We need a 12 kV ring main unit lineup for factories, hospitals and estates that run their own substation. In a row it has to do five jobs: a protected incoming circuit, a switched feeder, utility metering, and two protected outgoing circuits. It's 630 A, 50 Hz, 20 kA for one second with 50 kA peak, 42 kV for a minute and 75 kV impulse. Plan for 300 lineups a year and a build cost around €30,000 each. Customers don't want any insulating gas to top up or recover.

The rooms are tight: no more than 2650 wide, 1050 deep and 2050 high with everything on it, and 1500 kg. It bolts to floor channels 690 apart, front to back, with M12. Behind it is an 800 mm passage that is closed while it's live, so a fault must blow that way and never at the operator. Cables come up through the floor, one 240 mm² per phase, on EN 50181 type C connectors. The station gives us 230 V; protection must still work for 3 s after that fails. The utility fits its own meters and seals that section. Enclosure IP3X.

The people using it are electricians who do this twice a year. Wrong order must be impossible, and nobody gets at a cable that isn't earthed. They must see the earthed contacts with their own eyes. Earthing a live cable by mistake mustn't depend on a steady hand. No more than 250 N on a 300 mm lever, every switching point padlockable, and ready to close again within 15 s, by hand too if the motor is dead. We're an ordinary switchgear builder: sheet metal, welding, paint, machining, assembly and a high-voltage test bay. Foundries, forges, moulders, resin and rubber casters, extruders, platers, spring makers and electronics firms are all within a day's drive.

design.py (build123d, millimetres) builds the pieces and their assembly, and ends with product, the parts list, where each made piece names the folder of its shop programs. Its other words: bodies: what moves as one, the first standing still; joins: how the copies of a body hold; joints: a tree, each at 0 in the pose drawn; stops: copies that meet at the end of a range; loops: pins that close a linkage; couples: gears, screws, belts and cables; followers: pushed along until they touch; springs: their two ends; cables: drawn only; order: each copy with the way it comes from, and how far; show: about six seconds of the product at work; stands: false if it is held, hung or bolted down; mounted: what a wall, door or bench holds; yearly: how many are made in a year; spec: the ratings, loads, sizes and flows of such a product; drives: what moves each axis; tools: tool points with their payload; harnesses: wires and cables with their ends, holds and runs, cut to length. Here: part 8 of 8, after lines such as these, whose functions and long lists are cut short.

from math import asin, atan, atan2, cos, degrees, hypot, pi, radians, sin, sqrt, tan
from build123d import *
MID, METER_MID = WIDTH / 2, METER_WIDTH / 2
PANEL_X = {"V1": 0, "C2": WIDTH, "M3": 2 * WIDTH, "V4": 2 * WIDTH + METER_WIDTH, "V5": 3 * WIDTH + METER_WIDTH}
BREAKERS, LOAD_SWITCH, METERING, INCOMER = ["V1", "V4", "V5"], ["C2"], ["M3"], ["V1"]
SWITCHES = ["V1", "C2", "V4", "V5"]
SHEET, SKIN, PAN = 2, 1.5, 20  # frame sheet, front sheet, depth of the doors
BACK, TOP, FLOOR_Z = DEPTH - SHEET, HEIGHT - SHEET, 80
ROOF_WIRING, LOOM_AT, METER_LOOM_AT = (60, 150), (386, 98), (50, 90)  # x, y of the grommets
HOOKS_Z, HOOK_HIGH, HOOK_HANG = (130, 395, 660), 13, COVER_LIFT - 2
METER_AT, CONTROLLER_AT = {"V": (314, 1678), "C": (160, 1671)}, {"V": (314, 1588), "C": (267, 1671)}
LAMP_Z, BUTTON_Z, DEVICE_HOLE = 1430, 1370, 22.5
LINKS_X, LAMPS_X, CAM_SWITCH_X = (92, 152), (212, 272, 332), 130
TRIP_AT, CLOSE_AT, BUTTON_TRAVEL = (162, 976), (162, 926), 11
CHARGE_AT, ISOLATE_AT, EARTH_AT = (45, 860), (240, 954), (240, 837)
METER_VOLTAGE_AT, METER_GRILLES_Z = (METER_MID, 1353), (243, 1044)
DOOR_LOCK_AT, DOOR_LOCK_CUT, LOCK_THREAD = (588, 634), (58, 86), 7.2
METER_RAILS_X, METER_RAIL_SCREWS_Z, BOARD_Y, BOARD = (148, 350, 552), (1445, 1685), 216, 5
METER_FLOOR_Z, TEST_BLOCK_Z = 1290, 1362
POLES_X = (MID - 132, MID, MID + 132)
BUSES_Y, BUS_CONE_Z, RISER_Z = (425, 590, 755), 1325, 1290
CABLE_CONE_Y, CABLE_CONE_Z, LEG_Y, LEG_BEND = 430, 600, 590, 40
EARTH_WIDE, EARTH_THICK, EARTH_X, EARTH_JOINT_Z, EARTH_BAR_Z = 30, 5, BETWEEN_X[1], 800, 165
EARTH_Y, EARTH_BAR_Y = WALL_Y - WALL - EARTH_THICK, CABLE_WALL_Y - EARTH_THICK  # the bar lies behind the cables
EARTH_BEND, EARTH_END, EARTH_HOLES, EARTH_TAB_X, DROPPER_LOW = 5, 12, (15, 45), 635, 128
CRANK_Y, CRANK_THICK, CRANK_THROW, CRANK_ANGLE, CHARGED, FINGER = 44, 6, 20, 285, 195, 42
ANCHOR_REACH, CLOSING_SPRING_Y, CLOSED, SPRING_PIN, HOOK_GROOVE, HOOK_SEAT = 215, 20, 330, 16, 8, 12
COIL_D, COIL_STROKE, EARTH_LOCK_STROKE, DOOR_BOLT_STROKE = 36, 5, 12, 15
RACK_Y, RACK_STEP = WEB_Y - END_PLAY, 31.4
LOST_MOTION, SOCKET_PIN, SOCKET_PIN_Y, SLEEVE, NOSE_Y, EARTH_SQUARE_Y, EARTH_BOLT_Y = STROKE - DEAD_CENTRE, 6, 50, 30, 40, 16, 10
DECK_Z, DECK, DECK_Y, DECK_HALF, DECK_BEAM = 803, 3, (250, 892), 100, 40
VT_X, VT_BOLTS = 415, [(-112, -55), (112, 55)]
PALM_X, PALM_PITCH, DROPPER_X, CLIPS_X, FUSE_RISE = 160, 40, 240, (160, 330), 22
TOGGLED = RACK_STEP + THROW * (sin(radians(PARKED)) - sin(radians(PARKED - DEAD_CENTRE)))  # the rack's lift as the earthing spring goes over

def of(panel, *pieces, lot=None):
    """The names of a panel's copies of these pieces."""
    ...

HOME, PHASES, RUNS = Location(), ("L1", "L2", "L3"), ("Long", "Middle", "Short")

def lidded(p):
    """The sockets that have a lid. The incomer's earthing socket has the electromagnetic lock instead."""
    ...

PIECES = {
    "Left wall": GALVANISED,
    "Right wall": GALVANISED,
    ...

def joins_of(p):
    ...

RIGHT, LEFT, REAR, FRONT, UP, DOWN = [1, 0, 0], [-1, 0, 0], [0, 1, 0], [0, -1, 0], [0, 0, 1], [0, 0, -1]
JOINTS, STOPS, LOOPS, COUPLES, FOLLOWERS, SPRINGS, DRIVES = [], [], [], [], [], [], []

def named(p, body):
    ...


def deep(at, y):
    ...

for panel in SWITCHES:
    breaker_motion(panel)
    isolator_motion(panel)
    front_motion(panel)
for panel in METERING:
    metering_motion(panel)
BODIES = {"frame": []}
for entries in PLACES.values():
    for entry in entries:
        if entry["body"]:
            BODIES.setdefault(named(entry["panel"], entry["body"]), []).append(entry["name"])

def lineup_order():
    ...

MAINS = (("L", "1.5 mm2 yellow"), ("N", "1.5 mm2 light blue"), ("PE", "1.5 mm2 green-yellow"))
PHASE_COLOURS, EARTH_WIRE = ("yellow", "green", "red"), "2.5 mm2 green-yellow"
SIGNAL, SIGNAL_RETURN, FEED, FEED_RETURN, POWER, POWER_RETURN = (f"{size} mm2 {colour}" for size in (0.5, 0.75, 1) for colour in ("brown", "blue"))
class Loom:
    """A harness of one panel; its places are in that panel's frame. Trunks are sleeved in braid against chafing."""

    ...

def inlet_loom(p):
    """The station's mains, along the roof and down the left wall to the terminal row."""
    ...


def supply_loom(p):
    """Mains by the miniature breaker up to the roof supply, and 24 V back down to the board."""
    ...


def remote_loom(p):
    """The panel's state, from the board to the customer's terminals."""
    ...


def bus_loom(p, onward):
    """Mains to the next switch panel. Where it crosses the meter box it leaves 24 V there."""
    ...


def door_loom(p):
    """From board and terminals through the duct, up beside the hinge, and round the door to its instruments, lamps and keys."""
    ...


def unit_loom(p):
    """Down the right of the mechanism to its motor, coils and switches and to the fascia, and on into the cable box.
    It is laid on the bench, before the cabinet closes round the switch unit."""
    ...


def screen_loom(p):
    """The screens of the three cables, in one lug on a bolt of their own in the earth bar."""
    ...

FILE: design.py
def metering_loom(p):
    """The transformers' secondaries up the left wall to the test block; the insulators' taps to the indicator, which frees the door's lock."""
    loom, block_y = Loom(p, "metering", of(p, "Flush lock cam")), BOARD_Y - 35
    loom.end("block", *of(p, "Test block"), "ferrule", (METER_MID - 22, block_y, TEST_BLOCK_Z - 18), FRONT, RIGHT, pitch=11)
    loom.end("aux", *of(p, "Test block"), "ferrule", (METER_MID + 60.5, block_y, TEST_BLOCK_Z + 18), FRONT, RIGHT, pitch=11)
    loom.end("voltage", *of(p, "Voltage indicator"), "pluggable 3.81 7", deep(METER_VOLTAGE_AT, 48), REAR, RIGHT)
    loom.end("lock", *of(p, "Door lock case"), "lead", (DOOR_LOCK_AT[0] - DOOR_LOCK_CUT[0] / 2, 15, DOOR_LOCK_AT[1] + 30), LEFT, UP, pitch=4)
    loom.end("lug", *of(p, "Flange bolt", lot="earth"), "ring M8", (EARTH_TAB_X, EARTH_BAR_Y, EARTH_BAR_Z), DOWN, FRONT, mm2=16)
    loom.bracket("upper hinge", "upper door", 9)
    loom.bracket("lower hinge", "lower door", 7)
    for name, across in (("foot", 12), ("low", 12), ("deck", 15), ("high", 15), ("upper post", 9), ("lower post", 7)):
        loom.tie(name, "Metering left wall", across)
    for k, (phase, colour, y) in enumerate(zip(PHASES, PHASE_COLOURS, BUSES_Y)):
        loom.end(f"U{phase}", of(p, "Voltage transformer")[k], "ferrule", (VT_X + 120, y, FLOOR_Z + 30), RIGHT, REAR, pitch=12)
        loom.end(phase, of(p, "Post insulator", lot="floor")[k], "bullet", (CLIPS_X[0] - 32, y, FLOOR_Z + 8), LEFT)
        loom.mount(f"right {phase}", "Metering floor", (590, y - 60, FLOOR_Z + 6.5 - k), FRONT)
        loom.mount(f"left {phase}", "Metering floor", (45, y - 50, FLOOR_Z + 2.5), REAR)
        loom.tails(f"right {phase}", f"U{phase}")
        loom.tails(f"left {phase}", phase)
        loom.wire(f"U_{phase}", f"2.5 mm2 {colour}", f"U{phase}.1", f"block.{k + 5}")
        loom.wire("PE", EARTH_WIRE, f"U{phase}.3", "lug.1")
        loom.wire(f"TAP_{phase}", f"0.5 mm2 {colour}", f"{phase}.1", f"voltage.{k + 5}")
    for k, (phase, colour, y, copy) in enumerate(zip(PHASES[::2], PHASE_COLOURS[::2], BUSES_Y[::2], of(p, "Current transformer"))):
        loom.end(f"I{phase}", copy, "ferrule", (METER_MID + 88, y, DECK_Z + 30), RIGHT, REAR, pitch=12)
        loom.wire(f"I_{phase}", f"4 mm2 {colour}", f"I{phase}.1", f"block.{2 * k + 1}", amps=5)
        loom.wire(f"I_{phase}_BACK", "4 mm2 black", f"I{phase}.2", f"block.{2 * k + 2}", amps=5)  # earthed by the block's link
    loom.wire("U_N", "2.5 mm2 black", *[f"U{phase}.2" for phase in PHASES[::-1]], "block.8")
    loom.wire("PE", EARTH_WIRE, "lower door.1", "lug.1", "block.9", "upper door.1")
    loom.wire("+AUX", SIGNAL, "aux.1", "voltage.1", amps=0.3)
    loom.wire("0V", SIGNAL_RETURN, "aux.2", "voltage.2", "lock.2", amps=0.3)
    loom.wire("DEAD", SIGNAL, "voltage.3", "lock.1", amps=0.2)
    loom.wire("PE", MAINS[2][1], "voltage.4", "lug.1")
    for name, piece, at, along in (
            ("floor right", "Metering floor", (420, 325, FLOOR_Z + 6.5), LEFT), ("floor left", "Metering floor", (130, 325, FLOOR_Z + 6), LEFT),
            ("beam left", "Transformer deck", (120, 276, DECK_Z + 5.5), LEFT), ("beam right", "Transformer deck", (420, 276, DECK_Z + 5.5), LEFT),
            ("plate", "Transformer deck", (440, 600, DECK_Z + 4), FRONT), ("box", "Meter box", (200, 100, METER_FLOOR_Z + 8), RIGHT),
            ("upper run", "Meter door", (240, SKIN + 4, METER_VOLTAGE_AT[1]), RIGHT),
            ("lower run", "Transformer door", (150, SKIN + 2, 690), RIGHT), ("lower end", "Transformer door", (450, SKIN + 2, 690), RIGHT)):
        loom.mount(name, piece, at, along)
    loom.fork("top", (*METER_LOOM_AT, METER_FLOOR_Z + 20), UP)
    loom.run("foot", (30, 260, FLOOR_Z + 25), "floor left", "floor right", *[f"right {phase}" for phase in PHASES])
    loom.run("foot", (12, 235, FLOOR_Z + 50), (30, 310, FLOOR_Z + 10), *[f"left {phase}" for phase in PHASES])
    loom.run("foot", "low", "deck", "high", "top", (100, 95, METER_FLOOR_Z + 60), "box", (METER_MID - 40, 110, TEST_BLOCK_Z - 30), "block")
    loom.run("deck", "beam left", "beam right", (458, 420, DECK_Z + 6), "plate", (465, 720, DECK_Z + 22), "IL3")
    loom.run("top", "upper post")
    loom.run("upper post", (45, 50, 1510), "upper hinge", cover="grey spiral")
    loom.run("upper hinge", "upper run", (METER_MID - 50, 70, METER_VOLTAGE_AT[1]), "voltage")
    loom.run("high", "lower post")
    loom.run("lower post", (45, 60, 930), "lower hinge", cover="grey spiral")
    loom.run("lower hinge", "lower run", "lower end", "lock")
    loom.tails("right L1", "lug")
    loom.tails("beam right", ((472, 380, DECK_Z + 25), "IL1"))
    loom.tails("box", ((METER_MID + 30, 90, TEST_BLOCK_Z - 40), "aux"))
    loom.tails("upper run", ((110, 8, 1320), "upper door"))
    loom.tails("lower run", "lower door")
    return loom.harness


HARNESSES = ([loom(p) for p in SWITCHES for loom in (unit_loom, remote_loom, door_loom, screen_loom, supply_loom)]
             + [bus_loom(*pair) for pair in zip(SWITCHES, SWITCHES[1:])] + [metering_loom(p) for p in METERING] + [inlet_loom(p) for p in INCOMER])


# ---------------------------------------------------------------- product

def each(panels, **moves):
    return {named(p, body.replace("_", " ")): value for p in panels for body, value in moves.items()}


def lever_lids(angle):
    return {named(p, lid): angle for p in SWITCHES for lid, at in lidded(p).items() if at != CHARGE_AT}


product = {
    "name": "12 kV solid-insulated ring main unit, five panels",
    "yearly": 300,
    "pieces": {name: piece if "bought" in piece else {"folder": name.lower().replace(" ", "_"), **piece} for name, piece in PIECES.items()},
    "bodies": BODIES,
    "joins": [join for panel in PANEL_X for join in joins_of(panel)],
    "joints": JOINTS,
    "stops": STOPS,
    "loops": LOOPS,
    "couples": COUPLES,
    "followers": FOLLOWERS,
    "springs": SPRINGS,
    "drives": DRIVES,
    "order": lineup_order(),
    "show": [
        {"move": each(SWITCHES, trip_lid=90), "seconds": 0.3},
        {"move": each(SWITCHES, trip_button=BUTTON_TRAVEL, trip_coil=COIL_STROKE), "seconds": 0.2},
        {"move": {**each(SWITCHES, trip_button=0, trip_coil=0, trip_lid=0), **each(INCOMER, earth_lock=EARTH_LOCK_STROKE)}, "seconds": 0.2},
        {"move": lever_lids(120), "seconds": 0.3},
        {"move": each(SWITCHES, rack=TOGGLED), "seconds": 0.5},
        {"move": each(SWITCHES, rack=2 * RACK_STEP, earthing_socket=LOST_MOTION), "seconds": 0.2},  # the shaft runs away from the lever
        {"move": {**each(SWITCHES, cover=HOOK_HANG - 1, lock=90), **each(METERING, lock_1=90, lock_2=90, lock_3=90, door_bolt=DOOR_BOLT_STROKE)}, "seconds": 0.3},
        {"move": {**each(SWITCHES, door=90), **each(METERING, upper_door=90, lower_door=90)}, "seconds": 1.2},
        {"move": each(METERING, lower_door=0), "seconds": 0.7},
        {"move": {**each(SWITCHES, cover=0), **each(METERING, lock_2=0, lock_3=0, door_bolt=0)}, "seconds": 0.3},
        {"move": each(SWITCHES, rack=0, earthing_socket=0), "seconds": 0.6},
        {"move": {**each(SWITCHES, cam=CHARGED), **each(INCOMER, earth_lock=0), **lever_lids(0)}, "seconds": 0.8},
        {"move": {**each(BREAKERS, close_lid=90), **each(LOAD_SWITCH, on_key_cover=90)}, "seconds": 0.3},
        {"move": {**each(BREAKERS, close_button=BUTTON_TRAVEL), **each(LOAD_SWITCH, on_key=4)}, "seconds": 0.2},
        {"move": each(SWITCHES, cam=CLOSED), "seconds": 0.4},
    ],
    "stands": False,
    "mounted": [name for panel in PANEL_X for name in of(panel, "Left wall", "Right wall", "Metering left wall", "Metering right wall")],  # anchored to floor channels
    # Supplies and loads of a switch panel:
    #   230 V from the station, by the roof grommet to the incomer's terminals 7 to 9, and from panel to panel; 2.5 A by the miniature breaker to the roof supply
    #   24 V from the roof supply to the control board, which fuses the protection relay with its coils (T6.3 A), the motor with its charge sensor (T4 A), and the instruments and heater (T4 A)
    #   when the mains fail, the supply's supercapacitors give 440 J down to 20 V: 4 s of all loads, and a trip takes 5.4 J
    #   charging motor, 2.2 A, by the motor knob and the board's relay, which the charge sensor works; in the load switch, by the closing key and the same relay, which its service and lever sensors work in series
    #   trip and close coils, 7.5 A pulses, from the relay, the door's keys or the remote terminals, by the links, the anti-pump relay and the position switches
    #   position switches to the lamps and the relay, which counts the operations; the voltage indicator's contact to the locks; heater, 2.1 A, from the humidity controller
    #   feeder transformer, 5 A, to relay and ammeter, and its sensor windings to the fault indicator; sensing tubes to the voltage indicator
    # Metering panel: 5 A and 100 V secondaries to the test block, the latter fused 4 A at each transformer; the utility fits its own meters
    "cables": [],
    "harnesses": HARNESSES,
    "spec": {
        "size": [2392, 933, 1844],
        "grams": 1300000,
        "volts": 12000, "amps": 630, "hz": 50, "ka": 20, "bil_kv": 75, "watts_lost": 600, "cooling": "AN", "ip": "IP3X",
        "hot": {heater: 70 for panel in SWITCHES for heater in of(panel, "Heater")},  # against condensation
        "mates": [
            *[[f"Pole {phase}-1", "cone C", [x, CABLE_CONE_Y, CABLE_CONE_Z], FRONT] for phase, x in zip(PHASES, POLES_X)],
            ["Pole L1-1", "cone C", [POLES_X[0], BUSES_Y[0], BUS_CONE_Z], UP],
            ["DIN rail-1", "DIN rail"], ["Miniature breaker-1", "DIN foot"], ["Terminal row-1", "DIN foot"],
            ["Red lamp-1", "22 mm device"], ["Breaker door-1", "22 mm hole", [LAMPS_X[0], 0, LAMP_Z], FRONT],
            ["Ammeter-1", "meter 72"], ["Breaker door-1", "cutout 72", list(deep(METER_AT["V"], 0)), FRONT],
            ["Breaker door-1", "cutout 48", list(deep(CONTROLLER_AT["V"], 0)), FRONT], ["Long busbar-1", "bar end 40"], ["Earth bar-1", "bar end 30"],
        ],
        "swap": {"pull": UP, "grip": "Cover handle-1", "release": "V1 rack", "live": False, "tools": True},  # the cover, for the cables behind it
        "work": [{"drive": "V1 rack", "by": "arm", "out": "V1 blades L1", "travel": 90, "newtons": 15000}],  # a pair of blades rubs on tongue and hinge with so many N mm
        "loads": [{"joint": "V1 isolator", "newton_metres": 75}, {"joint": "V1 earthing shaft", "newton_metres": 75}],
    },
}
